Our customers feed groups of machines from overhead busway, and we have no 600 A tap with its own fused switch to offer them.
Please design a fusible plug-in tap-off unit that hangs on the side of the busway.

1. Rating: three phases, 240 V, 600 A continuous, 60 Hz, for 200 kA faults with Class R fuses (264 mm long, blades 50.8 × 6.35 mm, bodies 66 mm across). Fuses without the Class R slot must not fit.
2. Busway: the side rail is 170 mm high with flanges 20 mm wide, and the busway's covers lie 13 mm inside its edges. The bars lie flat, 6.35 mm thick, their edges 30 mm behind the rail's face. The middle phase is 75 mm below the rail's top, the others 35 mm above and below it, and the earth bar 30 mm under the lowest. The unit is pushed straight on, and earth connects first.
3. At most 1,200 mm long (tap openings are 610 mm apart), 650 mm high and 460 mm out from the rail's face, handle included. At most 95 kg with fuses, lifted by hoist.
4. Switched from the floor with a hookstick (16 mm hook) that only pulls down, with at most 300 N. Contact speed must not depend on the operator. Lockable off with a 9.5 mm shackle.
5. While on, it can't be plugged in or removed, and its door opens only with a tool. With the door open, it can't be switched on.
6. Two cables up to 600 kcmil a phase on NEMA two-hole pads and two earth cables up to 300 kcmil, through two 3 in conduits in the right end. The phase cables need 406 mm of bending space (NEC 312.6(B)).
7. Fuses are changed from the front, with the line side still covered.
8. Indoor Type 1. Bare live parts keep 19 mm through air and 32 mm over surfaces between phases, and 12.7 mm to earth.
9. 1,500 a year, at a factory cost of at most $1,500 without fuses.

## Design

**What the brief loads**

At the 95 kg limit the unit weighs 930 N. Its centre of mass lies about 170 mm in front of the rail, so it tips outward with about 160 N m. Over the 160 mm between the rail's top flange and bottom edge, that is a pull of 1 kN at the top. The hookstick's 300 N on the longest arm sets the handle's strength. The 600 A sets the copper, and the cable bend sets the length.

**Length: the cables decide**

Each phase runs left to right: busway contact, switch, fuse, lug. A lug in line after the fuse clip would start at x = 629 mm and, being 150 mm long, end at 779. With 406 mm of bending space the box would come to about 1,187 mm, or 1,206 over the clamp bolts. That is too long. I put the lug's pad beside the clip, behind the fuse. The lug then ends at 658, the cables have 412 mm to the end wall, and the box is 1,072 mm long.

**Three poles stacked, drive on top**

Poles stacked in depth would suit a switch shaft that runs front to back, but the fuses would then sit behind one another. I stack them in height, 120 mm apart, so every fuse comes straight out. The blades share an upright crossbar.

The spring drive is about 98 mm thick between its shelf and the top panel. In front of the poles it would take the depth from 410 to 508 mm, over the limit. Above them it fits: the whole unit is 568 mm high. Two mitre sectors, module 4, turn the handle's motion from the horizontal shaft to the upright axis.

**Two arms, because a hookstick pulls**

A single arm would have to be pushed up one way. Two arms 90 degrees apart are each pulled down: the short one for on, the long one for off. The smallest eye is 21 mm, for the 16 mm hook.

The main spring resists with up to about 37 N m. Pulled straight down, the short arm loses leverage as it turns. The worst point is about 20 degrees before dead centre: 32 N m over 150 mm is about 210 N, and I estimate just under 250 N with friction. An arm of 272 mm gives that; below about 220 mm the pull would pass 300 N.

If the drive jams while on, 300 N × 0.382 m on the long arm puts 115 N m into the shaft. At the shaft's 17 × 13 mm keyed end, with its tapped hole, that is about 200 MPa in shear. Mild steel would yield, so the shaft is tempered 42CrMo4.

**The spring throws the blades**

Blades coupled directly to the handle would move as slowly as the operator does. Here the gear pushes a drive plate, through two dogs, only as far as dead centre. The dogs have 53 degrees of play, so the plate then runs away from the handle.

The plate's pin runs in a 60-degree slot in the blades' crank. On opening it picks up the crank 15 degrees past dead centre, and on closing 7 degrees past. The blades therefore stay still until the spring has taken over.

The spring is 5.6 mm wire, 36 mm across. It gives 380 N at off and 1,390 N at dead centre. At the opening pick-up that makes 26 N m, against an estimated 14 N m of drag in greased contacts. Polyurethane buffers stop the crank. A small over-centre spring holds the handle on its stops.

**Copper, contacts and arc**

Every contact is a pair of copper leaves, 50 × 2.5 mm: 250 mm², or 2.4 A/mm². Copper loses its spring when warm, so a stainless spring backs each leaf with 90 N, or 200 N at the fuses. The outer line bars' narrowest run is 40 × 6.35 mm, also 2.4 A/mm².

The busway's phases are only 35 mm apart. Contacts directly above one another would leave under 19 mm of air, so the middle one is moved 70 mm sideways. That leaves 20 mm between 50 mm leaves.

The blades open 38 degrees, which leaves about 27 mm of air at the copper contacts. Steel tips part after the copper and draw the arc into slotted steel plates. The hinge is on the load side, so open blades are dead once the load is. A tooth in the load-side clip stops a fuse without the Class R slot 7 mm short of the contact land.

**Hanging and plugging on**

Two 4 mm steel hangers lay their noses on the rail and level the unit before any contact reaches a bar. Hooks then drop behind the top flange and take the tipping pull, and screwed clamps draw up under the rail. The earth contact stands 12 mm further out than the phases, so it mates first. Two M10 weld nuts in line with the centre of mass take eyebolts.

**Three interlocks on one shaft**

- A leg at the rear turns down behind the rail's flange when the switch is on.
- A cam lets a sprung lever drop into the door's keeper. A screwdriver can turn the keeper to release it.
- An open door leaves a plunger's collar in the path of a lock plate, which stops the handle at about 20 degrees, before the main spring is touched.

**Processes at 1,500 a year**

The cost aim rules out press tools for panels made 1,500 times. They are laser-cut and bent, with holes kept clear of the bends. The walls are 2 mm: one millimetre more on 1.6 m² of back, top, bottom and ends would add 12.5 kg and break the mass limit.

All 16 contacts use the same leaf, 48,000 a year, which pays for a progressive die. The insulating bases are compression moulded in glass-filled polyester, with draft and even walls. Barriers are routed from laminate, because a charred laser edge would track. The mitre sectors are investment cast and hardened, so no teeth are cut. Load lugs are gravity die cast, and turned parts come from bar.

Fuses, hinge, standard pins, weld nuts and fasteners are bought.

**Order of assembly**

1. Rivet the contacts to their bars and build the arc chutes.
2. Build and try the whole drive on the bench.
3. Fit bases, barriers, blades, crossbar and drive to the mounting pan.
4. Fit earth contact, hangers and hooks to the body, then the pan, end walls and clamps.
5. Lower the top and slide it back over the shaft's front end; add mullion, shield, catches and rear leg.
6. Fit fuses, cover, door and handle.

**Check against the brief**

1. Rating: temperature rise and the 200 kA fault are to be tested. The middle line bar narrows to 23 mm at a rivet of its switch contact, and the load terminals to 22 mm at a lug bolt. Riveted leaves and lugs share the current there; I will measure both. Fuse rejection: met, as the tooth stops a wrong blade 7 mm before the land.
2. Busway fit: met; the phase contacts' lands lie 3 to 13 mm behind the bars' edges. Earth first: met, by 12 mm.
3. Size: met, at 1,091 × 568 mm and 410 mm from the rail, where 1,200 × 650 and 460 are allowed. Mass: met, 84.5 kg of 95.
4. Pull: just under 250 N estimated, to be tested. Contact speed: set by the spring alone while the contacts are greased; to be tested. Padlock: a 9.5 mm shackle fits the 10 mm slot; its hold against a 300 N pull is to be tested.
5. Interlocks: all three are provided; to be tested on each unit.
6. Cables: the lugs take them, and the end wall has knockouts for the conduits. Bending space: met. It is 412 mm nominally, and less the lugs' full 2.3 mm of play on their bolts it is still over 409. A box 5 mm shorter would have 407 mm, which the play could cut to under 405.
7. Fuses from the front: met. A screwed cover and a shield stay in place.
8. Spacings: 20 mm through air at the plug contacts, for the 19 asked. The other air gaps, the 32 mm over surfaces and the 12.7 mm to earth aren't shown yet: they are to be worked out from the model before release, then measured on the first unit. Type 1: to be tested.
9. Cost: not costed, so the $1,500 isn't shown; parts and labour have to be priced first. Shared leaves, untooled panels and cast gears serve it.

Weak spots still open:

- Dry contacts could drag with 28 N m, more than the spring's first 26, so the grease matters. If the blades stick, the pull on the handle pushes them on through the gear; 3 degrees later, with the copper still closed, the spring gives over 29 N m and should take over. Over those 3 degrees the operator sets the speed, which the brief forbids. The main spring must therefore give more than 28 N m at the pick-up, and the handle's pull be worked out again. The 28 is an estimate, so this is to be tried with ungreased contacts.

- The blades swing on by an estimated 9 degrees as they land, with room for nearly 11. If the bench trial shows more, the buffers must be stiffer.
- The crossbar's corners pass the hinge contacts by 1.8 mm. The tolerances between them must be added up before the drawings go out.
- Long sheet parts need their edges brushed by hand, which adds labour.

design.py (build123d, millimetres) builds the pieces and their assembly, and ends with product, the parts list, where each made piece names the folder of its shop programs. Its other words: bodies: what moves as one, the first standing still; joins: how the copies of a body hold; joints: a tree, each at 0 in the pose drawn; after: joints that move first; holds_by: the pair that keeps a setting, or hand, or load; stops: copies that meet at the end of a range; loops: pins that close a linkage; couples: gears, screws, belts and cables; followers: pushed along until they touch; springs: their two ends; order: each copy with the way it comes from, and how far; show: about six seconds of the product at work; stands: false if it is held, hung or bolted down; mounted: what a wall, door or bench holds; comes_out: pulls right out; along: threaded on before the wire is fixed; pushed: stays until it is moved on; seat: steadied by a rider; yearly: how many are made in a year; spec: the ratings, loads, sizes and flows of such a product; tools: tool points with their payload; harnesses: wires and cables with their ends, holds and runs, cut to length. Part 1 of 3:

FILE: design.py
"""Fusible busway plug-in unit: 600 A, 240 V, three poles. 

Places are measured from the box's lower left front corner: x along the busway, y toward it, z up.
The bars of a pole take their z from the pole's middle plane."""
from math import asin, atan2, cos, degrees, hypot, pi, radians, sin, tan

from build123d import *


# Box
LENGTH, DEPTH, HEIGHT = 1072, 320, 533
WALL, PLATE, HEAVY = 2, 3, 4                    # steel of panels, brackets and loaded brackets
FLANGE, CORNER = 26, 7                          # screwed flanges, and the gap at their corners
EDGE_BREAK = 0.3                                # on the cut edges of large sheet pieces
LIP, STRIP = 25, 438                            # lower and upper edge of the front opening
RAIL_Y, RAIL_HIGH, RAIL_LIP, RAIL_END = 232, 30, 22, 36
MULLION_X, MULLION_DEEP = (293, 353), 60
END_SCREW_Y, END_SCREW_PITCH = 18, 94
MIDDLE = 238                                    # level of the door's centre and the middle pole
CONDUIT_D, CONDUIT_Y, CONDUIT_PITCH = 91.3, 210, 140    # knockouts for two 3 in conduits
LIFT_Y, LIFT_THREAD = 188, 10                   # threads for eyebolts or hanger rods, over the centre of mass

# Holes for fasteners
PILOT, CLEAR, PAN_HEAD = 4.4, 6, 4.56           # with the head of the 5.5 tapping screws
M6, M8, M12, M5_CLEAR, M6_CLEAR, M8_CLOSE, M8_CLEAR = 6, 8, 12, 5.3, 6.6, 8.4, 9
WASHER_T, LOCK_WASHER_T, M12_WASHER_T, M5_CONICAL_T, M12_CONICAL_T = 1.6, 0.5, 2.5, 1.2, 3
RIVET_HOLE, TIP_HOLE, ARM_HOLE, STUD_HOLE, SPRING_PIN, CROSS_PIN, FOOT_PIN = 6.2, 4.1, 8.2, 8.2, 4, 6, 12

# Cover and door
SKIN, PROUD = 1.5, 12
COVER_X, COVER_Z, COVER_TAB = (21, 324), (20, 440), 192
DOOR_X, DOOR_Z = (341, 1064), (20, 456)
HINGE_LONG, KNUCKLE, HINGE_Y, DOOR_SWING = 305, 10, -10, 194
CATCH_Y, CATCH_PITCH, CATCH_TAIL, CATCH_TURN = 24, 330, 22, 11
STUD_GROOVE, KEEPER_GROOVE, LEVER_GROOVE = (6, 0.75), (8, 1.05), (9, 1.15)      # for E-clips DIN 6799
CATCH_RISE, CATCH_SPAN = 16, 50                 # pivot above the grip; between the spring's pins
HASP_X, HASP_Z = 267, 412

# Handle
SHAFT_X, SHAFT_Z, SHAFT_D, THROW = 299, 503, 20, 90
FLATS, END_FLATS, HUB_T, HUB_OUT = 13, 17, 10, 13       # the shaft's keyed ends
ARM_T, ARM_OUT, ARM_ROOT, ARM_EDGE, ARM_INNER, ARM_TIP = 4, 46, 42, 34, 42, 22
LONG_ARM, LONG_RIB, SHORT_ARM, SHORT_RIB = 382, 262, 272, 229
RIB_X, RIB_WIDE, RIB_HIGH, ARM_BEND = 2, 10, 4, 4
EYE, RING_SEAT, RING_D, RING_BORE = 23, 26, 35, 21
ARM_SLOT, SLOT_SIZE, ARM_RIVET_XY = (-19, -86), (24, 14), [(-6, -26), (19, -26)]
STOP_R, STOP_ANGLE, PEG_D, CAP_HEAD = 45, -9, 10, 13
BUSH_D, BUSH_FLANGE, BUSH_OUT, BUSH_IN = 26, 36, 9.7, 16.7

LEVER_X, LEVER_Z = 390, 471
KEEPER_X, KEEPER_Z, KEEPER_D = 409, 416, 10
LEVER_SPAN, LEVER_ARM = 75, 40
CAM_HIGH, CAM_LAND, CAM_T, NOSE = 44, 37, 8, 3
LEVER_Y, LEVER_T, LEVER_TURN, NOTCH = 15, 6, 4.4, 3.2
LEVER_STUD_D, LEVER_TUBE, SLEEVE_TUBE = 12, (16, 1.5), (25, 2)
KEEPER_TURN, KEEPER_ARM, KEEPER_PIN_Y, KEEPER_LEDGE = 75, 22, 3, 12
PLUNGER_X, PLUNGER_Z, PLUNGER_D, PLUNGER_TRAVEL = 355, 447, 10, 8
LOCK_T, LOCK_GAP, COLLAR_D, COLLAR_LONG = 12, 2, 18, 8
PLUNGER_HOLE, PLUNGER_SPRING_D, PLUNGER_WIRE = 10.4, 13, 1.1

# Snap mechanism
AXIS_Y, SHELF_Z, SHELF_T, SHELF_X, SHELF_FRONT, SHELF_LIP = 149, 438, 5, (95, 345), 70, 33
MODULE, TEETH, CUT_TEETH, GEAR_FACE = 4, 20, 7, 16
GEAR_TOE, GEAR_PIN, GEAR_BACK, GEAR_HUB, GEAR_BORE = 31, 41, 48, 34, 20.1
MAKE_AT, BREAK_AT = 79, 26                      # the handle's angles at dead centre, going on and going off
OFF_ANGLE, ON_ANGLE, SWING = 53, 45, 38         # the drive plate's rests, from dead centre; the blades' travel
CRANK_R, CRANK_T, CRANK_STEP, DRIVE_PIN = 55, 10, 3, 12
DRIVE_T, DRIVE_SEAT, POST_THREAD, CRANK_EDGE = 12, 12.036, 18, 16
DOG_R, DOG_D, DOG_SEAT = 33, 12.01, 11.97       # an m6 dowel, and the undersize reamer for it
TAIL_ANGLE, TAIL_WIDE, BUFFER_R, BUFFER_D, BUFFER_HIGH = 92, 24, 100, 40, 16
TRUNNION_X, TRUNNION_D, ROD_WIDE, ROD_EYE, SLACK_ANGLE = 116, 12, 23, 14, 70
SPRING_D, SPRING_WIRE, SMALL_SPRING_D, SMALL_WIRE = 36, 5.6, 8, 1
YOKE_X, YOKE_REAR, TENON_X = (252, 322), 228, (282, 312)
YOKE_BOLT_XY = [(282, 118), (282, 204), (106, 160)]
TOGGLE_R, TOGGLE_SPAN, TOGGLE_ANGLE = 24, 95, 190               # the handle's own over-centre spring
TOGGLE_POST_D, TOGGLE_NECK, TOGGLE_THREAD, TOGGLE_SHOULDER, TOGGLE_SPRING_D, TOGGLE_WIRE = 14, (6, 3.5), 12, 14, 18, 2.3

# Current path
POLE_PITCH, BAR, BAR_WIDE, BAR_BEND = 120, 6.35, 50, 8
PAN_X, PAN_Y, PAN_Z = (122, 705), 306, (25, 468)
DECK_Y, DECK_T, BASE_HALF, BASE_FOOT, DRAFT = 272, 8.5, 175, 163, 1.5
LINE_BASE_X, LOAD_BASE_X = (120, 460), (468, 700)
WEB_FILLET, RIB_FILLET, POCKET_FILLET, TUNNEL_FILLET = 3, 1.5, 0.6, 2.5         # inside corners of the mouldings
PAD_T, POCKET_DEEP, GROOVE_SEAT = 7, 11, 0.7    # a barrier seats this far above its groove's round bottom
TONGUE_Y, PLUG_Y, EARTH_LEAD = 225, 355, 12     # edges of the bars that carry jaws
PLUG_X, PLUG_STAGGER, EARTH_X = 85, 70, 285
LEAF_T, BACKING_T, CLIP_SPRING_T, FINGER_T = 2.5, 1.6, 3, 1.6
JAW_ROOT, JAW_LAND, JAW_FLARE, JAW_RIVET = 28, (34, 44), 9, (13, 15)
JAW_R, FINGER_R, FINGER_WIDE, FINGER_HOLES = 105, 159, 14, (7, 22)
BLADE_R, BLADE_BACK, TIP_ROOT, TIP_T, CROSSBAR, CROSSBAR_BORE = 170, 52, 134, 1.5, 30, 22
CROSSBAR_LEAD = 2
BLADE_END, TIP_RIVET_XY = [(-TIP_ROOT - 7, 46), (8 - BLADE_R, 40), (-BLADE_R, 0)], [(-142, 9), (-144, 24)]
ARC_R, ARC_T, ARC_FIRST, ARC_PITCH, ARC_PLATES = (150, 196), 2, 8, 3.5, 5
ARC_TAB, ARC_TAB_R, SPACER, INSULATION = 12, 176, 18, 3
BARRIER_Y, BARRIER_LAP = 110, 40
FUSE_X, FUSE_LONG, FUSE_BODY, FUSE_D, FUSE_BLADE = 500, 264, 150, 66, 50.8      # Class R, 250 V, 600 A
CLIP_PITCH, REJECT, REJECT_LEAD = 208, (6, 28), 7                               # the tooth's tip stands this far before the contact land
LUG_X, LUG_Z, NEMA_PITCH, NEMA_HOLE = 546, -34, 44.45, 14.3                     # NEMA two-hole pad
LUG_TAIL, LUG_TANG, LUG_WIDE, LUG_PORT_D, LUG_SCREW, LUG_SCREW_DEEP = -38, 12, 36, 24, 20, 30
LUG_STEPS = [(40, 76, 94), (76, 112, 48)]       # from, to, height; they leave 412 to the end wall, less 2.3 of play (NEC 312.6(B): 406 for two 600 kcmil)
EARTH_LUG_TAIL, EARTH_TANG, EARTH_LUG_BODY, EARTH_LUG_HIGH, EARTH_LUG_WIDE = -30, 6, (12, 40), 40, 60
EARTH_PORT_D, EARTH_PORT_Z, EARTH_SCREW, EARTH_LUG_PITCH, EARTH_CABLES = 18, 15, 16, 21, 28
EARTH_BRACKET_X, EARTH_BRACKET_Y, BRACKET_BOLT_X, EARTH_LUG_AT = (548, 740), 188, (567, 679), (700, 405)

# Busway, to the maker's own standard: side rails 170 high with flanges 20 wide, and covers 13 inside their edges. Three phase bars and,
# under them, the earth bar lie flat, 6.35 thick, their edges 30 behind the rail's face. The unit is pushed straight on
BUSWAY_Y, BUSWAY_TOP, BUSWAY_HIGH, BUSWAY_FLANGE, BUSWAY_COVER = 356, 313, 170, 20, 13
PLUG_PITCH, EARTH_PITCH = 35, 30
HANGER_X, HANGER_Z, HOOK_Y, HOOK_Z, HOOK_TURN = 367, (40, 460), 339, 309, 30
LEG_Y, LEG_T = BUSWAY_Y + BUSWAY_FLANGE + 2, 10
CLAMP_TOP, CLAMP_TRAVEL, CLAMP_GRIP = 365, 6, 0.8
STRAP_X, STRAP_WIDE, STRAP_T, STRAP_BACK, HEEL_Z = 23, 34, 6, 21, 190

UP, DOWN, FRONT, BACK, LEFT, RIGHT = (0, 0, 1), (0, 0, -1), (0, -1, 0), (0, 1, 0), (-1, 0, 0), (1, 0, 0)
ON_BASE, FROM_TOP = (Align.CENTER, Align.CENTER, Align.MIN), (Align.CENTER, Align.CENTER, Align.MAX)


def at(x, y, z, way=UP):
    """A place whose own z points along way: for a screw, to the side of its head."""
    return Location(Plane((x, y, z), x_dir=BACK if way[0] else RIGHT, z_dir=way))


def polar(radius, angle):
    return Vector(radius * cos(radians(angle)), radius * sin(radians(angle)))


def behind(places, depth):
    """The places of the nuts or washers on the far side."""
    return [p * Pos(0, 0, -depth) * Rot(180, 0, 0) for p in places]


def on(frames, places):
    return [frame * place for frame in frames for place in places]


# Places. The heads of the bottom screws are the lowest points.
BOX = Pos(0, 0, PAN_HEAD)
INSIDE = DEPTH - WALL
ENDS = [(14, LEFT, 0), (LENGTH - 14, RIGHT, LENGTH)]
BUSWAY_BOTTOM, EARTH_Z = BUSWAY_TOP - BUSWAY_HIGH, MIDDLE - PLUG_PITCH - EARTH_PITCH
LIFT_POINTS = [at(x, LIFT_Y, HEIGHT) for x, _, _ in ENDS]
BOTTOM_SCREWS = [at(x, END_SCREW_Y + END_SCREW_PITCH * i, 0, DOWN) for x, _, _ in ENDS for i in range(4)]
BACK_SCREWS = [at(x, DEPTH, z, BACK) for x, _, _ in ENDS for z in (100, 430)]
TOP_SCREWS = [at(x, END_SCREW_Y + END_SCREW_PITCH * i, HEIGHT) for x, _, _ in ENDS for i in range(4)]
STRIP_SCREWS = [at(x, 0, 492, FRONT) for x, _, _ in ENDS]
SEAM_SCREWS = [at(LENGTH * i / 3, DEPTH - 15, HEIGHT) for i in (1, 2)]
RAIL_SCREWS = [at(LENGTH * i / 8, RAIL_Y + 20, HEIGHT + WALL) for i in (1, 3, 5, 7)]
BONDING_BOLTS = [at(x, DEPTH - 15, HEIGHT) for x in (880, 940)]                     # carry the earth from body to top
YOKE_BOLTS = [at(x, y, HEIGHT) for x, y in YOKE_BOLT_XY]
SHELF_BOLTS = [at(x, SHELF_FRONT - HEAVY, SHELF_Z - 24, FRONT) for x in (YOKE_X[0] + 10, YOKE_X[1] - 10)]
BRACKET_BOLTS = [at(x, EARTH_BRACKET_Y - 23, HEIGHT) for x in BRACKET_BOLT_X]
MULLION_SCREWS = [at(303, 0, 14, FRONT), at(335, 0, STRIP + 10, FRONT)]
CATCH_Z = [MIDDLE + side * CATCH_PITCH / 2 for side in (-1, 1)]
COVER_SCREWS = ([at(12, -SKIN, z, FRONT) for z in (46, 410)] + [at(COVER_X[1] + 9, WALL - SKIN, z, FRONT) for z in CATCH_Z]
                + [at(COVER_TAB, -SKIN, COVER_Z[1] + 8.5, FRONT)])
HINGE = at(LENGTH + WALL - KNUCKLE / 2, HINGE_Y, MIDDLE)
HINGE_SCREWS = [at(LENGTH + WALL, 15, MIDDLE + 125 * i, RIGHT) for i in (-1, 0, 1)]
SHELF_SCREW_X = (140, 235, 330)
PAN_SCREWS = [at(x, DEPTH, z, BACK) for x in (*SHELF_SCREW_X, 500, 670) for z in (PAN_Z[0] - 11, PAN_Z[1] + 9)]
SHELF_SCREWS = [at(x, PAN_Y - SHELF_T, SHELF_Z + 18, FRONT) for x in SHELF_SCREW_X]
FOOT_Z = MIDDLE - BASE_HALF - 1
FOOT_SCREWS = [at(SHAFT_X + x, PAN_Y - HEAVY, FOOT_Z - 21, FRONT) for x in (-18, 18)]
SHIELD_SCREWS = [at(MULLION_X[1] + INSULATION, 42, z, RIGHT) for z in (130, 315)]
BUSH_SCREWS = [at(SHAFT_X + x, DEPTH + WALL, SHAFT_Z, BACK) for x in (-36, 36)]
JAW_BASE_SCREWS = [at(x, DEPTH + 5, MIDDLE + z, BACK) for x, z in ((PLUG_X - 7, 0), (PLUG_X + 80, 48), (PLUG_X + 80, -48))]
BASE_SCREWS = [at(x, DECK_Y, MIDDLE + z, FRONT) for left, right in (LINE_BASE_X, LOAD_BASE_X)
               for x in (left + 15, right - 15) for z in (-BASE_FOOT, BASE_FOOT)]
TAPPERS = (BOTTOM_SCREWS + BACK_SCREWS + TOP_SCREWS + STRIP_SCREWS + SEAM_SCREWS + RAIL_SCREWS
           + MULLION_SCREWS + COVER_SCREWS + HINGE_SCREWS + PAN_SCREWS + SHELF_SCREWS + FOOT_SCREWS + SHIELD_SCREWS
           + BUSH_SCREWS + JAW_BASE_SCREWS)

HANDLE = at(SHAFT_X, 0, SHAFT_Z, FRONT)         # its z is the distance in front of the box
ARM_FOOT = HUB_OUT + HUB_T
PEG_LEAD = 2 * degrees(asin((PEG_D + CAP_HEAD) / 4 / STOP_R))
PEG = Pos(polar(STOP_R, STOP_ANGLE - THROW - PEG_LEAD)) * Pos(0, 0, ARM_FOOT)
HANDLE_STOPS = [Pos(polar(STOP_R, a)) * Pos(0, 0, PLATE) for a in (STOP_ANGLE - THROW - 2 * PEG_LEAD, STOP_ANGLE)]
ARM_RIVETS = [Pos(x, y, ARM_FOOT + ARM_T) for x, y in ARM_RIVET_XY + [xy[::-1] for xy in ARM_RIVET_XY]]
EYE_X, ARM_MIRROR = ARM_EDGE - ARM_TIP, Plane(origin=(0, 0, 0), z_dir=(1, -1, 0))
CAM_BACK, YOKE_FRONT = LEVER_Y - 1 + CAM_T, SHELF_FRONT - HEAVY
LOCK_BACK = CAM_BACK + LOCK_T
SHAFT_WASHERS = [Pos(0, 0, ARM_FOOT), at(0, 0, -LEG_Y - LEG_T, DOWN)]
SHAFT_GEAR = Pos(0, 0, -AXIS_Y) * Rot(0, 0, 180 - THROW / 2 + 180 / TEETH)
GEAR_CROSS_PIN = at(GEAR_HUB / 2, 0, -GEAR_PIN, RIGHT)
SLEEVE_LONG, GEAR_SPACER_LONG = YOKE_REAR - HEAVY - AXIS_Y - GEAR_BACK - 0.3, AXIS_Y + GEAR_TOE - SHELF_FRONT - 0.3
BUSHES = [HANDLE * Pos(0, 0, PLATE), at(SHAFT_X, DEPTH, SHAFT_Z, BACK)]
TOGGLE_PIN, TOGGLE_ANCHOR = polar(TOGGLE_R, TOGGLE_ANGLE - THROW / 2), polar(TOGGLE_SPAN, TOGGLE_ANGLE)
TOGGLE_LINE, TOGGLE_REACH = TOGGLE_ANCHOR - TOGGLE_PIN, (YOKE_FRONT - LOCK_BACK) / 2
TOGGLE_POSTS = [Pos(TOGGLE_PIN) * at(0, 0, -LOCK_BACK), Pos(TOGGLE_ANCHOR) * at(0, 0, -YOKE_FRONT, DOWN)]
TOGGLE_BOLTS = [post * Pos(0, 0, t) for post, t in zip(TOGGLE_POSTS, (LOCK_T, HEAVY))]
TOGGLE_ROD = HANDLE * Pos(TOGGLE_PIN) * Pos(0, 0, TOGGLE_REACH - YOKE_FRONT) * Rot(0, 0, degrees(atan2(TOGGLE_LINE.Y, TOGGLE_LINE.X)))
TOGGLE_LONG = TOGGLE_LINE.length - TOGGLE_SHOULDER - 2 * M12_WASHER_T - TOGGLE_POST_D / 2
TOGGLE_SPRING = TOGGLE_ROD * at(TOGGLE_SHOULDER + M12_WASHER_T, 0, 0, RIGHT)

LEVER = at(LEVER_X, LEVER_Y + LEVER_T, LEVER_Z, FRONT)
LEVER_STUD = at(LEVER_X, 0, LEVER_Z, FRONT)
LEVER_PIN, LEVER_ANCHOR = at(LEVER_X, LEVER_Y - 1, LEVER_Z + LEVER_ARM, BACK), at(LEVER_X + LEVER_SPAN, 0, LEVER_Z + LEVER_ARM, BACK)
KEEPER = at(KEEPER_X, -PROUD, KEEPER_Z, FRONT)
KEEPER_CRANK = Pos(0, 0, -PROUD - KEEPER_PIN_Y) * Rot(0, 0, KEEPER_TURN / 2 - 90) * at(0, 0, 0, RIGHT)
KEEPER_NECK = (KEEPER * KEEPER_CRANK * Pos(0, 0, KEEPER_ARM)).position
KEEPER_SPRING = at(*(KEEPER_NECK + (4, 0, 0)), RIGHT)
PLUNGER, COLLAR_Y = at(PLUNGER_X, 0, PLUNGER_Z, FRONT), LOCK_BACK + LOCK_GAP
PLUNGER_SPRING, PLUNGER_SPRING_LONG = PLUNGER * Pos(0, 0, -YOKE_FRONT), YOKE_FRONT - COLLAR_Y - COLLAR_LONG
CATCH_X, STUD_PLAY = MULLION_X[1] + WASHER_T, 0.4
KEEPER_GRIP, PLUNGER_GRIP = 2 * SKIN + STUD_PLAY, SHELF_FRONT + PLUNGER_TRAVEL
CATCH_GRIP, LEVER_GRIP = WALL + WASHER_T + PLATE + STUD_PLAY, SHELF_FRONT + 0.8
SPACER_LONG = YOKE_FRONT - LEVER_Y - LEVER_T - 1
PIVOT_Z = [z + CATCH_RISE for z in CATCH_Z]
CATCHES = [at(CATCH_X, CATCH_Y, z, RIGHT) for z in PIVOT_Z]
CATCH_STUDS = [at(MULLION_X[1] - WALL, CATCH_Y, z, LEFT) for z in PIVOT_Z]
CATCH_PINS, CATCH_ANCHORS = ([at(MULLION_X[1] - 3, CATCH_Y + CATCH_TAIL, z - drop, RIGHT) for z in PIVOT_Z] for drop in (0, CATCH_SPAN))
CATCH_SPRINGS = [at(CATCH_X + 8, CATCH_Y + CATCH_TAIL, z - 2, DOWN) for z in PIVOT_Z]
LEVER_SPRING = at(LEVER_X + 2, LEVER_Y + 11.5, LEVER_Z + LEVER_ARM, RIGHT)

AXIS = Pos(SHAFT_X, AXIS_Y)                     # upright axis of the drive plate and the crossbar
DRIVE_GEAR = AXIS * Pos(0, 0, SHAFT_Z) * Rot(0, 0, THROW / 2)
ROTOR = AXIS * Rot(0, 0, SWING)
DRIVE_TOP = SHAFT_Z - GEAR_BACK
DRIVE = AXIS * Pos(0, 0, DRIVE_TOP) * Rot(0, 0, OFF_ANGLE)
SECTOR = 360 / TEETH * CUT_TEETH
DOG_LEAD = SECTOR / 2 + degrees(asin(DOG_D / 2 / DOG_R))
DOGS = [Pos(polar(DOG_R, 90 + THROW / 2 - handle + side * DOG_LEAD)) for handle, side in ((MAKE_AT, -1), (BREAK_AT, 1))]
POST_TOP = SHAFT_Z - GEAR_TOE + 0.3
CRANK_Z = SHELF_Z - SHELF_T - 0.7 - CRANK_T
PIN_AT = Vector(SHAFT_X, AXIS_Y) + polar(CRANK_R, 180 + OFF_ANGLE)
ROD_LINE = Vector(TRUNNION_X, AXIS_Y) - PIN_AT
ROD = Pos(PIN_AT) * Pos(0, 0, DRIVE_TOP + 0.3 + HEAVY / 2) * Rot(0, 0, degrees(atan2(ROD_LINE.Y, ROD_LINE.X)))
SPRING_LONG = ROD_LINE.length - ROD_EYE - 2 * HEAVY - TRUNNION_D / 2
SPRING = ROD * at(ROD_EYE + HEAVY, 0, 0, RIGHT)
ROTOR_STOPS = [AXIS * Rot(0, 0, TAIL_ANGLE + turn) * at(BUFFER_R, side * (TAIL_WIDE + BUFFER_D) / 2, SHELF_Z - SHELF_T, DOWN)
               for turn, side in ((SWING, 1), (0, -1))]
TRUNNION = Pos(TRUNNION_X, AXIS_Y, SHELF_Z)

POLES = [Pos(0, 0, MIDDLE + i * POLE_PITCH) for i in (-1, 0, 1)]
HALF, FACE_Y = BAR / 2, DECK_Y - BAR
JAW_X, FINGER_X, CLIP_X = SHAFT_X - JAW_R, SHAFT_X - FINGER_R, (FUSE_X - CLIP_PITCH / 2, FUSE_X + CLIP_PITCH / 2)
LINE_X = (PLUG_X + PLUG_STAGGER - BAR_WIDE / 2, JAW_X + 30)
FUSE_STOP = TONGUE_Y - JAW_LAND[1] - REJECT_LEAD + REJECT[1]
FUSE_Y = FUSE_STOP - FUSE_BLADE / 2
PLUG_AT = [(PLUG_X + PLUG_STAGGER * (i == 0), MIDDLE + i * PLUG_PITCH) for i in (-1, 0, 1)]
PLUG_JAWS = [Pos(x, PLUG_Y, z) * Rot(0, 0, 180) for x, z in PLUG_AT]
EARTH_JAW = Pos(EARTH_X, PLUG_Y + EARTH_LEAD, EARTH_Z) * Rot(0, 0, 180)
SWITCH_JAW, HINGE_JAW, LINE_CLIP, LOAD_CLIP = [Pos(x, TONGUE_Y) for x in (JAW_X, SHAFT_X, *CLIP_X)]
JAWS, CLIPS = PLUG_JAWS + on(POLES, [SWITCH_JAW, HINGE_JAW]) + [EARTH_JAW], on(POLES, [LINE_CLIP, LOAD_CLIP])
BOTH_FACES = [Rot(0, turn, 0) * Pos(0, 0, HALF) for turn in (0, 180)]
JAW_GRIP, CLIP_GRIP = (BAR + 2 * (LEAF_T + t) for t in (BACKING_T, CLIP_SPRING_T))
JAW_RIVETS, CLIP_RIVETS = ([Pos(side * JAW_RIVET[0], JAW_RIVET[1], grip / 2) for side in (-1, 1)] for grip in (JAW_GRIP, CLIP_GRIP))
FINGER = Pos(FINGER_X, TONGUE_Y)
CHUTE_HALF = HALF + FINGER_T + SPACER
CHUTE_SCREWS = [FINGER * Pos(0, y, CHUTE_HALF + INSULATION) for y in FINGER_HOLES]
ARC_PLACES = [AXIS * Rot(0, 0, 180 + ARC_FIRST + i * ARC_PITCH) * Rot(90, 0, 0) for i in range(ARC_PLATES)]
TIP_RIVETS = [Pos(x, y, HALF + TIP_T) for x, y in TIP_RIVET_XY]
LINE_BOLTS = [[at(x, DECK_Y + DECK_T, z, BACK) for x in xs] for xs, z in
              (((FINGER_X + 5, JAW_X + 15), 32), ((JAW_X + 2, JAW_X + 22), -28), ((FINGER_X + 5, JAW_X + 15), -32))]
LINK_BOLTS = [at(x, DECK_Y + DECK_T, -26, BACK) for x in (SHAFT_X, CLIP_X[0])]
LOAD_BOLTS = [at(LUG_X + x, DECK_Y + DECK_T, -27, BACK) for x in (54, 100)]
LINE_BASE_BOLTS = [pole * bolt for pole, bolts in zip(POLES, LINE_BOLTS) for bolt in bolts + LINK_BOLTS]
LOAD_BASE_BOLTS = on(POLES, LOAD_BOLTS)
LUG = at(LUG_X, FACE_Y, LUG_Z, FRONT)
LUG_BOLTS = [at(side * NEMA_PITCH / 2, 0, -BAR, DOWN) for side in (-1, 1)]
LUG_SCREWS = [Pos((near + far) / 2, 0, high) for near, far, high in LUG_STEPS]
LUG_PORTS = [at(far, 0, high - LUG_SCREW_DEEP, RIGHT) for _, far, high in LUG_STEPS]
EARTH_LUG_SECTION = [(EARTH_LUG_TAIL, 0), (EARTH_LUG_BODY[1], 0), *[(x, EARTH_LUG_HIGH) for x in EARTH_LUG_BODY[::-1]],
                     (EARTH_LUG_BODY[0], EARTH_TANG), (EARTH_LUG_TAIL, EARTH_TANG)]
BASE_PARTING = Plane(at(0, DECK_Y + DECK_T, MIDDLE, FRONT))
BARRIER_Z = [MIDDLE + side * POLE_PITCH / 2 for side in (-1, 1)]
EARTH_BOLTS = [at(EARTH_X + x, INSIDE, EARTH_Z - 28, FRONT) for x in (-13, 13)]
EARTH_LUG = at(EARTH_LUG_AT[0], EARTH_BRACKET_Y - PLATE, EARTH_LUG_AT[1], FRONT)
EARTH_LUG_BOLTS = [Pos(x, 0, EARTH_TANG) for x in (0, -EARTH_LUG_PITCH)]
EARTH_LUG_SCREWS = [Pos(sum(EARTH_LUG_BODY) / 2, side * EARTH_CABLES / 2, EARTH_LUG_HIGH) for side in (-1, 1)]
EARTH_LUG_PORTS = [at(EARTH_LUG_BODY[1], side * EARTH_CABLES / 2, EARTH_PORT_Z, RIGHT) for side in (-1, 1)]
EARTH_STUDS = [at(LENGTH - WALL, 45, 380, LEFT), at(LENGTH - 52, SKIN - PROUD, 130, BACK)]      # for the door's earth lead
HANGERS = [Pos(x - HEAVY / 2, DEPTH) for x in (HANGER_X, LENGTH - HANGER_X)]
HANGER_BOLTS = [at(24, -WALL, z, FRONT) for z in (HANGER_Z[0] + 20, sum(HANGER_Z) / 2, HANGER_Z[1] - 20)]
HOOK = at(-HEAVY, HOOK_Y - DEPTH, HOOK_Z, RIGHT)
LEG_LONG = SHAFT_Z - BUSWAY_TOP + BUSWAY_COVER - 2
CLAMP_BOLTS = [at(x + way[0] * HEAVY, DEPTH - 16, 320, way) for _, way, x in ENDS]
STRAP_TOP = CLAMP_TOP - HEAVY
STRAPS = [Pos(x, BUSWAY_Y - 1 - STRAP_BACK, STRAP_TOP) for x in (STRAP_X, LENGTH - STRAP_X)]
DRAW_SCREWS = [strap * Pos(0, 0, HEAVY) for strap in STRAPS]


# Features that many pieces share
def level(plane, value):
    """One of the three main planes, moved to that x, y or z."""
    return plane.offset(value * sum(plane.z_dir))


def bent(plane, points, t, start, end, radius=None):
    """Sheet, t thick, on the left of a line through the points, from start to end across the plane."""
    radius = radius or t
    line = [Vector(p) for p in points]
    left = [(b - a).normalized().rotate(Axis.Z, 90) for a, b in zip(line, line[1:])]
    corners = list(zip(left[:1] + left, left + left[-1:]))
    other = [p + (m + n) * t / (1 + m.dot(n)) for p, (m, n) in zip(line, corners)]
    turns_left = [m.cross(n).Z > 0 for m, n in corners[1:-1]]
    with BuildPart() as sheet:
        with BuildSketch(level(plane, start)) as section:
            outline(*line, *other[::-1])
            for p, q, turn in zip(line[1:], other[1:], turns_left):
                for corner, outer in ((p, turn), (q, not turn)):
                    fillet(section.vertices().sort_by_distance(corner)[0], radius + t * outer)
        extrude(amount=end - start, dir=[abs(c) for c in plane.z_dir])
    return sheet.part


def brushed(part, t):
    """A sheet piece, t thick, that is too large for the tumbler: its outline and windows are broken on both faces with an abrasive brush."""
    normals = {}
    for face in part.faces():
        for edge in face.edges().filter_by(lambda edge: edge.length > 1.5 * t and not edge.is_closed):
            normals.setdefault(edge, []).append(face.normal_at(edge @ 0.5))
    return chamfer([edge for edge, sides in normals.items() if abs(sides[0].dot(sides[-1])) < 0.1], EDGE_BREAK)


def block(xs, ys, zs, mode=Mode.ADD):
    """A box between two x, two y and two z."""
    with Locations(tuple(sum(pair) / 2 for pair in (xs, ys, zs))):
        Box(*(abs(b - a) for a, b in (xs, ys, zs)), mode=mode)


def holes(d, places, depth=16):
    with Locations(*places):
        Cylinder(d / 2, depth, align=FROM_TOP, mode=Mode.SUBTRACT)


def outline(*points, radius=0, mode=Mode.ADD):
    with BuildSketch() as shape:
        with BuildLine():
            Polyline(*points, close=True)
        make_face()
        if radius:
            fillet(shape.vertices(), radius)
    return add(shape.face() if shape.face().normal_at().Z > 0 else -shape.face(), mode=mode)


def double_d(d, flats):
    with BuildSketch() as shape:
        Circle(d / 2)
        Rectangle(d, flats, mode=Mode.INTERSECT)
    return shape.sketch


def turned(*points):
    """A solid of revolution about z, from its (radius, z) corners."""
    with BuildPart() as piece:
        with BuildSketch(Plane.XZ):
            outline(*points)
        revolve(axis=Axis.Z)
    return piece.part


def groove(d, wide, z):
    """An E-clip's groove, from z downward."""
    add(Pos(0, 0, z - wide) * tube(3 * d, d, wide), mode=Mode.SUBTRACT)


def faces_in(part, plane):
    return part.faces().filter_by(plane).filter_by(lambda face: plane.contains(face.center(), 0.01))


def roots(part, plane):
    """The edges where ribs, bosses or tunnels rise from the part's largest face in that plane."""
    return [edge for wire in faces_in(part, plane).sort_by(SortBy.AREA)[-1].inner_wires() for edge in wire.edges()]


def tube(d, bore, length):
    return turned((bore / 2, 0), (d / 2, 0), (d / 2, length), (bore / 2, length))


# Box
def make_body():
    with BuildPart() as body:
        section = [(0, LIP), (0, 0), (DEPTH, 0)]
        add(bent(Plane.YZ, section + [(DEPTH, HEIGHT - CORNER)], WALL, 0, LENGTH))
        add(bent(Plane.YZ, [(DEPTH, LIP), (DEPTH, HEIGHT - WALL), (DEPTH - FLANGE, HEIGHT - WALL)], WALL, FLANGE + 4, LENGTH - FLANGE - 4))
        # One opening for all three jaws, so that no steel rings a single phase
        for x, z in PLUG_AT[::2]:
            block((x - 36, x + 36), (INSIDE, DEPTH), (z - 23, z + 23), Mode.SUBTRACT)
        block((PLUG_X + 23, PLUG_X + PLUG_STAGGER + 36), (INSIDE, DEPTH), (MIDDLE - 35, MIDDLE + 35), Mode.SUBTRACT)
        holes(CLEAR, BOTTOM_SCREWS + BACK_SCREWS + PAN_SCREWS + MULLION_SCREWS[:1])
        holes(PILOT, SEAM_SCREWS + BUSH_SCREWS + JAW_BASE_SCREWS)
        holes(M8_CLEAR, EARTH_BOLTS + BONDING_BOLTS + on(HANGERS, HANGER_BOLTS))
        holes(BUSH_D + 2, BUSHES[1:])       # this bush finds the shaft's line before its bracket is screwed down
    return body.part


def make_top():
    with BuildPart() as top:
        add(bent(Plane.YZ, [(DEPTH, HEIGHT), (0, HEIGHT), (0, STRIP)], WALL, 0, LENGTH))
        holes(CLEAR, TOP_SCREWS + STRIP_SCREWS + SEAM_SCREWS + MULLION_SCREWS[1:])
        holes(PILOT, RAIL_SCREWS + COVER_SCREWS[-1:])
        holes(M6_CLEAR, YOKE_BOLTS + BRACKET_BOLTS)
        holes(LIFT_THREAD + 1, LIFT_POINTS)
        holes(PLUNGER_HOLE, [PLUNGER])
        holes(M8_CLEAR, BONDING_BOLTS + on([HANDLE], HANDLE_STOPS))
        holes(BUSH_D + 0.2, BUSHES[:1])
        holes(LEVER_STUD_D + 2.3, [LEVER_STUD])
        holes(SPRING_PIN, behind([LEVER_ANCHOR], 0))
    return top.part


def make_end_wall(right=False):
    with BuildPart() as wall:
        add(bent(Plane.XZ, [(FLANGE, HEIGHT - WALL), (0, HEIGHT - WALL), (0, WALL), (FLANGE, WALL)], WALL, CORNER, DEPTH - CORNER))
        add(bent(Plane.XY, [(FLANGE, INSIDE), (0, INSIDE), (0, FLANGE)], WALL, CORNER, HEIGHT - CORNER))
        add(bent(Plane.XY, [(0, FLANGE), (0, 0), (FLANGE, 0)], WALL, LIP + 2, STRIP - 5))
        add(bent(Plane.XY, [(0, FLANGE), (0, WALL), (FLANGE, WALL)], WALL, STRIP + 4, HEIGHT - CORNER))
        if right:
            with BuildSketch(Plane.YZ):
                with Locations((CONDUIT_Y, MIDDLE + LUG_Z)), GridLocations(0, CONDUIT_PITCH, 1, 2), PolarLocations(0, 3):
                    SlotArc(Edge.make_circle((CONDUIT_D - WALL) / 2, start_angle=3, end_angle=117), WALL)
            extrude(amount=WALL, mode=Mode.SUBTRACT)
            mirror(about=Plane.YZ.offset(LENGTH / 2), mode=Mode.REPLACE)
        holes(PILOT, BOTTOM_SCREWS + BACK_SCREWS + TOP_SCREWS + STRIP_SCREWS + COVER_SCREWS + HINGE_SCREWS, 6)
        holes(M8_CLEAR, CLAMP_BOLTS, 6)
        holes(LIFT_THREAD + 1, LIFT_POINTS, 6)
    return wall.part


def make_rail():
    top, front = HEIGHT + RAIL_HIGH - WALL, RAIL_Y - RAIL_LIP
    with BuildPart() as rail:
        add(bent(Plane.YZ, [(front, top), (RAIL_Y, top), (RAIL_Y, HEIGHT), (RAIL_Y + 32, HEIGHT)], WALL, 0, LENGTH))
        with BuildSketch(Plane.XY.offset(top)):
            end = outline((0, front), (RAIL_END + 10, front), (RAIL_END, RAIL_Y - 3), (0, RAIL_Y - 3))
            mirror(end, about=Plane.YZ.offset(LENGTH / 2))
        extrude(amount=WALL, mode=Mode.SUBTRACT)
        holes(CLEAR, RAIL_SCREWS)
    return rail.part


def make_mullion():
    left, right = MULLION_X
    with BuildPart() as mullion:
        add(bent(Plane.XY, [(left, WALL), (right, WALL), (right, MULLION_DEEP)], WALL, CORNER, STRIP - 2))
        block((left, right - 5), (WALL, 2 * WALL), (STRIP - 2, STRIP + 19))
        holes(PILOT, MULLION_SCREWS + COVER_SCREWS + SHIELD_SCREWS, 6)
        holes(STUD_HOLE, CATCH_STUDS)
        holes(SPRING_PIN, behind(CATCH_ANCHORS, 0))
        with BuildSketch(*[Plane(catch) for catch in CATCHES]):     # the slot stops the catch both ways
            SlotArc(Edge.make_circle(CATCH_TAIL, start_angle=0.25, end_angle=CATCH_TURN - 0.25), 4.2)
        extrude(amount=-5, mode=Mode.SUBTRACT)
    return mullion.part


def make_line_cover():
    (left, right), (low, high) = COVER_X, COVER_Z
    with BuildPart() as cover:
        hat = [(3, -SKIN), (left, -SKIN), (left, -PROUD), (right, -PROUD), (right, WALL - SKIN), (right + 16, WALL - SKIN)]
        add(bent(Plane.XY, hat, SKIN, LIP + 1, STRIP - 2))
        add(bent(Plane.YZ, [(0, high), (-PROUD, high), (-PROUD, low), (0, low)], SKIN, left + 4, right - 4))
        block((COVER_TAB - 10, COVER_TAB + 10), (-4.5, 0), (high - SKIN, high), Mode.SUBTRACT)
        add(bent(Plane.YZ, [(-SKIN, high + 15), (-SKIN, high), (-6, high)], SKIN, COVER_TAB - 8, COVER_TAB + 8))
        holes(CLEAR, COVER_SCREWS, SKIN)
    return cover.part


def make_hasp():
    with BuildPart() as hasp:
        add(bent(Plane.XY, [(50, 0), (0, 0), (0, -30)], PLATE, -17, 17))
        fillet(hasp.edges().filter_by(Axis.X).group_by(Axis.Y)[0], 4)
        with BuildSketch(Plane.YZ):
            with Locations((-20, 0)):
                SlotOverall(22, 10, rotation=90)
        extrude(amount=PLATE, mode=Mode.SUBTRACT)
    return hasp.part


def make_door():
    (left, right), (low, high) = DOOR_X, DOOR_Z
    with BuildPart() as door:
        add(bent(Plane.XY, [(left, 0), (left, -PROUD), (right, -PROUD), (right, 0)], SKIN, low + 3.5, high - 3.5))
        add(bent(Plane.YZ, [(0, high), (-PROUD, high), (-PROUD, low), (0, low)], SKIN, left + 3.5, right - 3.5))
        for z in CATCH_Z:
            block((CATCH_X - 2.5, CATCH_X + PLATE + 2), (-PROUD, SKIN - PROUD), (z - 27, z + 13.5), Mode.SUBTRACT)
        holes(KEEPER_D + 0.3, [KEEPER])
    return door.part


def make_catch():
    """Its barb hooks over the door's face level with the pivot, so that a pull can't turn it; the slope lets the door shut."""
    barb, grip = -CATCH_Y - PROUD - 0.8, Vector(-55, -CATCH_RISE - 1)
    with BuildPart() as catch:
        with BuildSketch():
            with BuildLine():
                back = Polyline(grip + (0, 13), (barb - 6, 2), (barb, 2), (barb, -3), (-18, -3), (-8, 9), (CATCH_TAIL + 7, 6), (CATCH_TAIL + 7, -6),
                                (-14, grip.Y - 13), grip - (0, 13))
                ThreePointArc(back @ 1, grip - (13, 0), back @ 0)
            make_face()
        extrude(amount=PLATE)
        holes(STUD_HOLE, [Pos(0, 0, PLATE)])
        holes(SPRING_PIN, [Pos(CATCH_TAIL, 0, PLATE)])
        holes(10, [Pos(grip + (1, 0, PLATE))])  # padlock
    return catch.part


def stud_profile(d, grip, shoulder=0):
    r, end = d / 2, -grip - d / 3
    neck = [(r, -shoulder), (r + 1, -shoulder), (r + 1, 0)] if shoulder else [(r, 0)]
    return [(0, end), (r - 0.5, end), (r, end + 0.5), *neck, (9, 0), (9, 1.5), (8.5, 2), (0, 2)]


CATCH_STUD_PROFILE, LEVER_STUD_PROFILE = stud_profile(8, CATCH_GRIP), stud_profile(LEVER_STUD_D, LEVER_GRIP, LEVER_Y)


def make_stud(profile, clip, grip):
    with BuildPart() as stud:
        add(turned(*profile))
        groove(*clip, -grip)
    return stud.part


# Door interlock
NOTCH_Z = (-PROUD - LEVER_Y - LEVER_T - LOCK_GAP - 1.5, -PROUD - LEVER_Y + 1)     # open to the lever wherever the plunger frees the handle
KEEPER_HEAD, KEEPER_SLOT = 12, (1.5, 2.5)
KEEPER_PROFILE = [(0, NOTCH_Z[0] - 11), (0.8, NOTCH_Z[0] - 11), (KEEPER_D / 2, NOTCH_Z[0] - 4), (KEEPER_D / 2, 0), (8, 0), (8, 2),
                  (6, 2), (6, KEEPER_HEAD - 1), (5, KEEPER_HEAD), (0, KEEPER_HEAD)]
KEEPER_CROSS_HOLE = KEEPER_CRANK * Pos(0, 0, KEEPER_D / 2)


def make_keeper():
    """The lever drops into its notch. A screwdriver turns it, with 0.45 N m, to lift the lever out; let go, it springs back."""
    r, (wide, deep) = KEEPER_D / 2, KEEPER_SLOT
    with BuildPart() as keeper:
        add(turned(*KEEPER_PROFILE))
        groove(*KEEPER_GROOVE, -KEEPER_GRIP)
        block((r - NOTCH, r), (-r, r), NOTCH_Z, Mode.SUBTRACT)
        block((-6, 6), (-wide / 2, wide / 2), (KEEPER_HEAD - deep, KEEPER_HEAD), Mode.SUBTRACT)
        holes(SPRING_PIN, [KEEPER_CROSS_HOLE])
    return keeper.part


def make_keeper_bracket():
    """The gap in its ledge stops the keeper's pin both ways; its tab takes the return spring."""
    face, edge, ledge = SKIN - PROUD, KEEPER_PIN_Y + 5, KEEPER_Z - KEEPER_LEDGE
    left, right, tab, z = KEEPER_X - 22, KEEPER_X + 22, KEEPER_NECK.X + LEVER_SPAN + SKIN, KEEPER_NECK.Z
    lean = radians(KEEPER_TURN / 2)
    gap = KEEPER_LEDGE * tan(lean) + SPRING_PIN / 2 / cos(lean)
    with BuildPart() as bracket:
        add(bent(Plane.YZ, [(face, KEEPER_Z + 14), (face, ledge), (edge, ledge)], SKIN, left, right))
        add(bent(Plane.XY, [(right + 4, face), (tab, face), (tab, edge)], SKIN, z - 8, KEEPER_Z + 14))
        block((right, right + 4), (face, face + SKIN), (ledge + 5, KEEPER_Z + 14))
        block((KEEPER_X - gap, KEEPER_X + gap), (KEEPER_PIN_Y - 4, edge), (ledge, ledge + SKIN), Mode.SUBTRACT)
        holes(KEEPER_D + 0.3, [KEEPER])
        holes(3, [at(tab, KEEPER_PIN_Y, z, RIGHT)], SKIN)
    return bracket.part


def make_lever():
    """Its nose follows the cam, its hook takes the keeper."""
    nose = Vector(SHAFT_X - LEVER_X, SHAFT_Z - LEVER_Z - CAM_HIGH - NOSE)
    keeper = Vector(KEEPER_X - LEVER_X + KEEPER_D / 2 - NOTCH + 0.3, KEEPER_Z - LEVER_Z)
    hook = [(keeper + (0, dz)).rotate(Axis.Z, LEVER_TURN) for dz in (-11, 11)]
    with BuildPart() as lever:
        with BuildSketch():
            with BuildLine():
                tip = CenterArc(nose, NOSE, 20, 160)
                Polyline(tip @ 0, nose + (6, -8), (-68, -18), (-44, 4), (-13, 12), (-7, LEVER_ARM + 7), (7, LEVER_ARM + 7), (15, 4), (39, -32),
                         (39, -64), *hook, (10, -27), (-10, -14), (-46, -14), (-72, -35), nose + (-NOSE, -20), tip @ 1)
            make_face()
        extrude(amount=LEVER_T)
        holes(LEVER_STUD_D + 0.3, [Pos(0, 0, LEVER_T)])
        holes(SPRING_PIN, [Pos(0, LEVER_ARM, LEVER_T)])
    return lever.part


def make_cam():
    """Its lobe holds the lever clear of the keeper only within 6 degrees of off; welded blades stop the handle at 11."""
    with BuildPart() as cam:
        with BuildSketch():
            with BuildLine():
                lobe, land, boss = CenterArc((0, 0), CAM_HIGH, -92, 12), CenterArc((0, 0), CAM_LAND, 174, 85), CenterArc((0, 0), 15, -15, 189)
                Line(land @ 1, lobe @ 0)
                Line(lobe @ 1, boss @ 0)
                Line(boss @ 1, land @ 0)
            make_face()
            add(double_d(SHAFT_D + 0.2, FLATS + 0.2), mode=Mode.SUBTRACT)
        extrude(amount=CAM_T)
    return cam.part


def make_lock_plate():
    """Unless the door is within 2 of shut, its edge meets the plunger's collar at 20 degrees, before the main spring is touched."""
    rim = hypot(PLUNGER_X - SHAFT_X, PLUNGER_Z - SHAFT_Z) - PLUNGER_D / 2 - 0.7
    with BuildPart() as plate:
        with BuildSketch():
            with BuildLine():
                edge = CenterArc((0, 0), rim, -141, 69)
                Polyline(edge @ 1, polar(18, -50), polar(18, -163), edge @ 0)
            make_face()
            Circle(22)
            SlotCenterPoint(TOGGLE_PIN / 2, TOGGLE_PIN, 19)
            add(double_d(SHAFT_D + 0.3, FLATS + 0.3), mode=Mode.SUBTRACT)
        extrude(amount=LOCK_T)
        holes(M8_CLOSE, [Pos(TOGGLE_PIN) * Pos(0, 0, LOCK_T)])
    return plate.part


def plunger_profile():
    r, nose, tail = PLUNGER_D / 2, PROUD - SKIN, -PLUNGER_GRIP - 4
    return [(0, tail), (r - 0.5, tail), (r, tail + 0.5), (r, -COLLAR_Y - COLLAR_LONG), (COLLAR_D / 2, -COLLAR_Y - COLLAR_LONG),
            (COLLAR_D / 2, -COLLAR_Y), (r, -COLLAR_Y), (r, nose - 2), (r - 2, nose), (0, nose)]


def make_plunger():
    """The shut door holds its collar behind the lock plate. Once the catches are pressed, it throws the door out past their barbs."""
    return make_stud(plunger_profile(), KEEPER_GROOVE, PLUNGER_GRIP)


def make_sleeve(size, length):
    """Sawn tube: one keeps the lever on its shoulder, two locate the shaft's gear between the yoke's legs."""
    d, wall = size
    return tube(d, d - 2 * wall, length)


# Handle
def arm_form(eye, rib, skin):
    """All that lies under an arm's lower face (skin 0) or its upper face (skin ARM_T): a step, and a rib that runs over its edge."""
    def step(top):
        wall, foot = skin - ARM_ROOT, ARM_FOOT + skin
        with BuildSketch(Plane.YZ) as side:
            outline((-eye - 50, 0), (10, 0), (10, foot), (wall, foot), (wall, top + skin), (-eye - 50, top + skin))
            fillet(side.vertices().sort_by_distance((wall, top))[0], ARM_BEND + skin)
            fillet(side.vertices().sort_by_distance((wall, foot))[0], ARM_BEND + ARM_T - skin)
        return side.sketch

    sunk = 2 * ARM_BEND
    flank = RIB_HIGH + sunk + skin * tan(pi / 8)
    with BuildPart() as form:
        with BuildSketch(Plane.XY.offset(ARM_OUT + skin - sunk)):
            with Locations((RIB_X, -rib / 2)):
                SlotOverall(rib + 2 * flank, RIB_WIDE + 2 * flank, rotation=90)
        extrude(amount=sunk + RIB_HIGH, taper=45)
        extrude(step(ARM_OUT + RIB_HIGH), amount=60, both=True, mode=Mode.INTERSECT)
        extrude(step(ARM_OUT), amount=60, both=True)
    return form.part


def arm_outline(eye):
    with BuildSketch() as shape:
        with BuildLine():
            root = Polyline((ARM_EDGE, -eye), (ARM_EDGE, -14), (-11, -14), (-30, -33), (-30, -47), (-ARM_INNER, -47))
            taper = Line(root @ 1, Vector(EYE_X, -eye) + polar(ARM_TIP, 185))
            ThreePointArc(taper @ 1, (EYE_X, -eye - ARM_TIP), root @ 0)
        make_face()
    return shape.sketch


def make_arm(eye, rib, eye_d):
    with BuildPart() as arm:
        add(arm_form(eye, rib, ARM_T))
        add(arm_form(eye, rib, 0), mode=Mode.SUBTRACT)
        extrude(arm_outline(eye), amount=60, dir=UP, mode=Mode.INTERSECT)
        holes(eye_d, [Pos(EYE_X, -eye, ARM_OUT + ARM_T)])
        holes(ARM_HOLE, ARM_RIVETS[:2])
        with BuildSketch(Plane.XY.offset(ARM_OUT)):
            with Locations(ARM_SLOT):
                SlotOverall(*SLOT_SIZE, rotation=90)
        extrude(amount=ARM_T + RIB_HIGH, mode=Mode.SUBTRACT)
    return arm.part


def make_long_arm():
    return make_arm(LONG_ARM, LONG_RIB, RING_SEAT + 0.1)


def make_short_arm():
    return mirror(make_arm(SHORT_ARM, SHORT_RIB, EYE), about=ARM_MIRROR)


def make_eye_ring():
    seat, bore = RING_SEAT / 2, RING_BORE / 2
    return turned((bore, 0), (bore + 0.3, 2.5), (RING_D / 2 - 1, 2.5), (RING_D / 2, 1.5), (RING_D / 2, 0), (seat, 0), (seat, -ARM_T - 0.1),
                  (seat + 0.8, -ARM_T - 0.1), (seat + 0.8, -ARM_T - 0.8), (seat - 0.4, -ARM_T - 3), (bore + 0.3, -ARM_T - 3))


def make_hub():
    with BuildPart() as hub:
        with BuildSketch(Plane.XY.offset(HUB_OUT)):
            outline((-9, ARM_EDGE), (-50, ARM_EDGE), (-50, -12), (-27, -52), (ARM_EDGE, -52), (ARM_EDGE, -9), radius=12)
            Rectangle(END_FLATS + 0.2, FLATS + 0.2, mode=Mode.SUBTRACT)
        extrude(amount=HUB_T)
        holes(ARM_HOLE, ARM_RIVETS)
        holes(PEG_D, [PEG])
    return hub.part


def make_backing_plate():
    with BuildPart() as plate:
        with BuildSketch():
            outline((55, 31), (-91, 31), (-91, -27), (-44, -27), (-44, -47), (10, -47), (10, -27), (55, -27), radius=2)
        extrude(amount=PLATE)
        holes(BUSH_D + 0.2, [Pos(0, 0, PLATE)])
        holes(STUD_HOLE, HANDLE_STOPS)
    return plate.part


SHAFT_ENDS, SHAFT_THREAD = (-LEG_Y - LEG_T + 0.8, ARM_FOOT - 0.8), 20      # short of the faces, so that the bolts clamp
SHAFT_FLATS, HUB_SEAT = [(SHAFT_ENDS[0], -LEG_Y), (-LOCK_BACK, SHAFT_ENDS[1])], (HUB_OUT, SHAFT_ENDS[1])
SHAFT_PROFILE = [(0, SHAFT_ENDS[0]), (SHAFT_D / 2 - 0.5, SHAFT_ENDS[0]), (SHAFT_D / 2, SHAFT_ENDS[0] + 0.5),
                 (SHAFT_D / 2, SHAFT_ENDS[1] - 0.5), (SHAFT_D / 2 - 0.5, SHAFT_ENDS[1]), (0, SHAFT_ENDS[1])]


def make_shaft():
    with BuildPart() as shaft:
        add(turned(*SHAFT_PROFILE))
        for side in (-1, 1):
            for zs in SHAFT_FLATS:
                block((-SHAFT_D, SHAFT_D), (side * FLATS / 2, side * SHAFT_D), zs, Mode.SUBTRACT)
            block((side * END_FLATS / 2, side * SHAFT_D), (-SHAFT_D, SHAFT_D), HUB_SEAT, Mode.SUBTRACT)
        holes(M8, SHAFT_WASHERS, SHAFT_THREAD)
        holes(CROSS_PIN, [SHAFT_GEAR * GEAR_CROSS_PIN], GEAR_HUB)
    return shaft.part


def make_bush():
    bore, seat, rim = SHAFT_D / 2 + 0.1, BUSH_D / 2, BUSH_FLANGE / 2
    with BuildPart() as bush:
        add(turned((bore, 0), (bore + 0.15, -BUSH_IN), (seat - 0.15, -BUSH_IN), (seat, 0), (rim, 0), (rim - 0.15, BUSH_OUT),
                   (rim - 2.3, BUSH_OUT), (rim - 2.5, 2.5), (seat - 0.3, 2.5), (seat - 0.5, BUSH_OUT), (bore + 0.15, BUSH_OUT)))
        fillet(bush.edges().filter_by(GeomType.CIRCLE).filter_by_position(Axis.Z, 2, 3), 1)
    return bush.part


def make_bush_bracket():
    top = DEPTH + BUSH_OUT
    with BuildPart() as bracket:
        hat = [(-46, DEPTH), (-22, DEPTH), (-22, top), (22, top), (22, DEPTH), (46, DEPTH)]
        add(bent(Plane.XY, [(SHAFT_X + x, y) for x, y in hat], WALL, SHAFT_Z - 20, SHAFT_Z + 20))
        holes(SHAFT_D + 3, [at(SHAFT_X, top + WALL, SHAFT_Z, BACK)], WALL)
        holes(CLEAR, BUSH_SCREWS)
    return bracket.part


def make_interlock_leg():
    """Switched on, its tip lies behind the side rail's top flange, so the unit goes neither off nor on"""
    tip = 10
    with BuildPart() as leg:
        with BuildSketch():
            with BuildLine():
                boss, foot = CenterArc((0, 0), 19, -90, 180), CenterArc((tip - LEG_LONG, 0), tip, 90, 180)
                Line(boss @ 1, foot @ 0)
                Line(foot @ 1, boss @ 0)
            make_face()
            add(double_d(SHAFT_D + 0.2, FLATS + 0.2), mode=Mode.SUBTRACT)
        extrude(amount=LEG_T)
    return leg.part

def make_yoke():
    """Bolted and tenoned to the shelf, it closes the mechanism's frame: it carries the shaft on both sides of its gear, and the trunnion's top."""
    front, top, foot, anchor = YOKE_FRONT, HEIGHT - WALL, SHELF_Z + 0.5, HANDLE * TOGGLE_BOLTS[1]
    (left, right), (x, _, z) = YOKE_X, anchor.position
    with BuildPart() as yoke:
        add(bent(Plane.YZ, [(YOKE_REAR, foot), (YOKE_REAR, top), (front, top), (front, SHELF_Z - SHELF_LIP)], HEAVY, *YOKE_X))
        block(TENON_X, (YOKE_REAR - HEAVY, YOKE_REAR), (SHELF_Z - SHELF_T + 0.5, foot))
        block((TRUNNION_X - 22, left), (AXIS_Y - 16, AXIS_Y + 23), (top - HEAVY, top))
        with BuildSketch(level(Plane.XZ, SHELF_FRONT)):     # ears for the lever stud, the plunger and the handle spring
            outline((right, LEVER_Z + 14), (right, LEVER_Z - 14), (PLUNGER_X - 10, PLUNGER_Z - 11), (PLUNGER_X + 12, PLUNGER_Z - 11),
                    (LEVER_X + 14, LEVER_Z - 14), (LEVER_X + 14, LEVER_Z + 14))
            outline((left, z + 16), (x - 12, z + 16), (x - 12, z - 16), (left, z - 16))
        extrude(amount=HEAVY)
        holes(LEVER_STUD_D + 0.4, [LEVER_STUD], SHELF_FRONT)
        holes(PLUNGER_HOLE, [PLUNGER], SHELF_FRONT)
        holes(SHAFT_D + 0.4, [HANDLE], DEPTH)
        holes(M8_CLOSE, [anchor, Pos(TRUNNION_X, AXIS_Y, top)])
        holes(M6_CLEAR, SHELF_BOLTS)
        holes(M6, YOKE_BOLTS)
    return yoke.part


# The handle's own spring finishes its stroke and holds it on either stop with 3 N m
def toggle_post_profile():
    r, end = TOGGLE_POST_D / 2, -TOGGLE_REACH - 12
    return [(0, end), (r - 0.5, end), (r, end + 0.5), (r, -0.3), (r - 0.3, 0), (0, 0)]


def make_toggle_post():
    with BuildPart() as post:
        add(make_stud(toggle_post_profile(), TOGGLE_NECK, TOGGLE_REACH - TOGGLE_NECK[1] / 2))
        holes(M8, [Pos()], TOGGLE_THREAD)
    return post.part
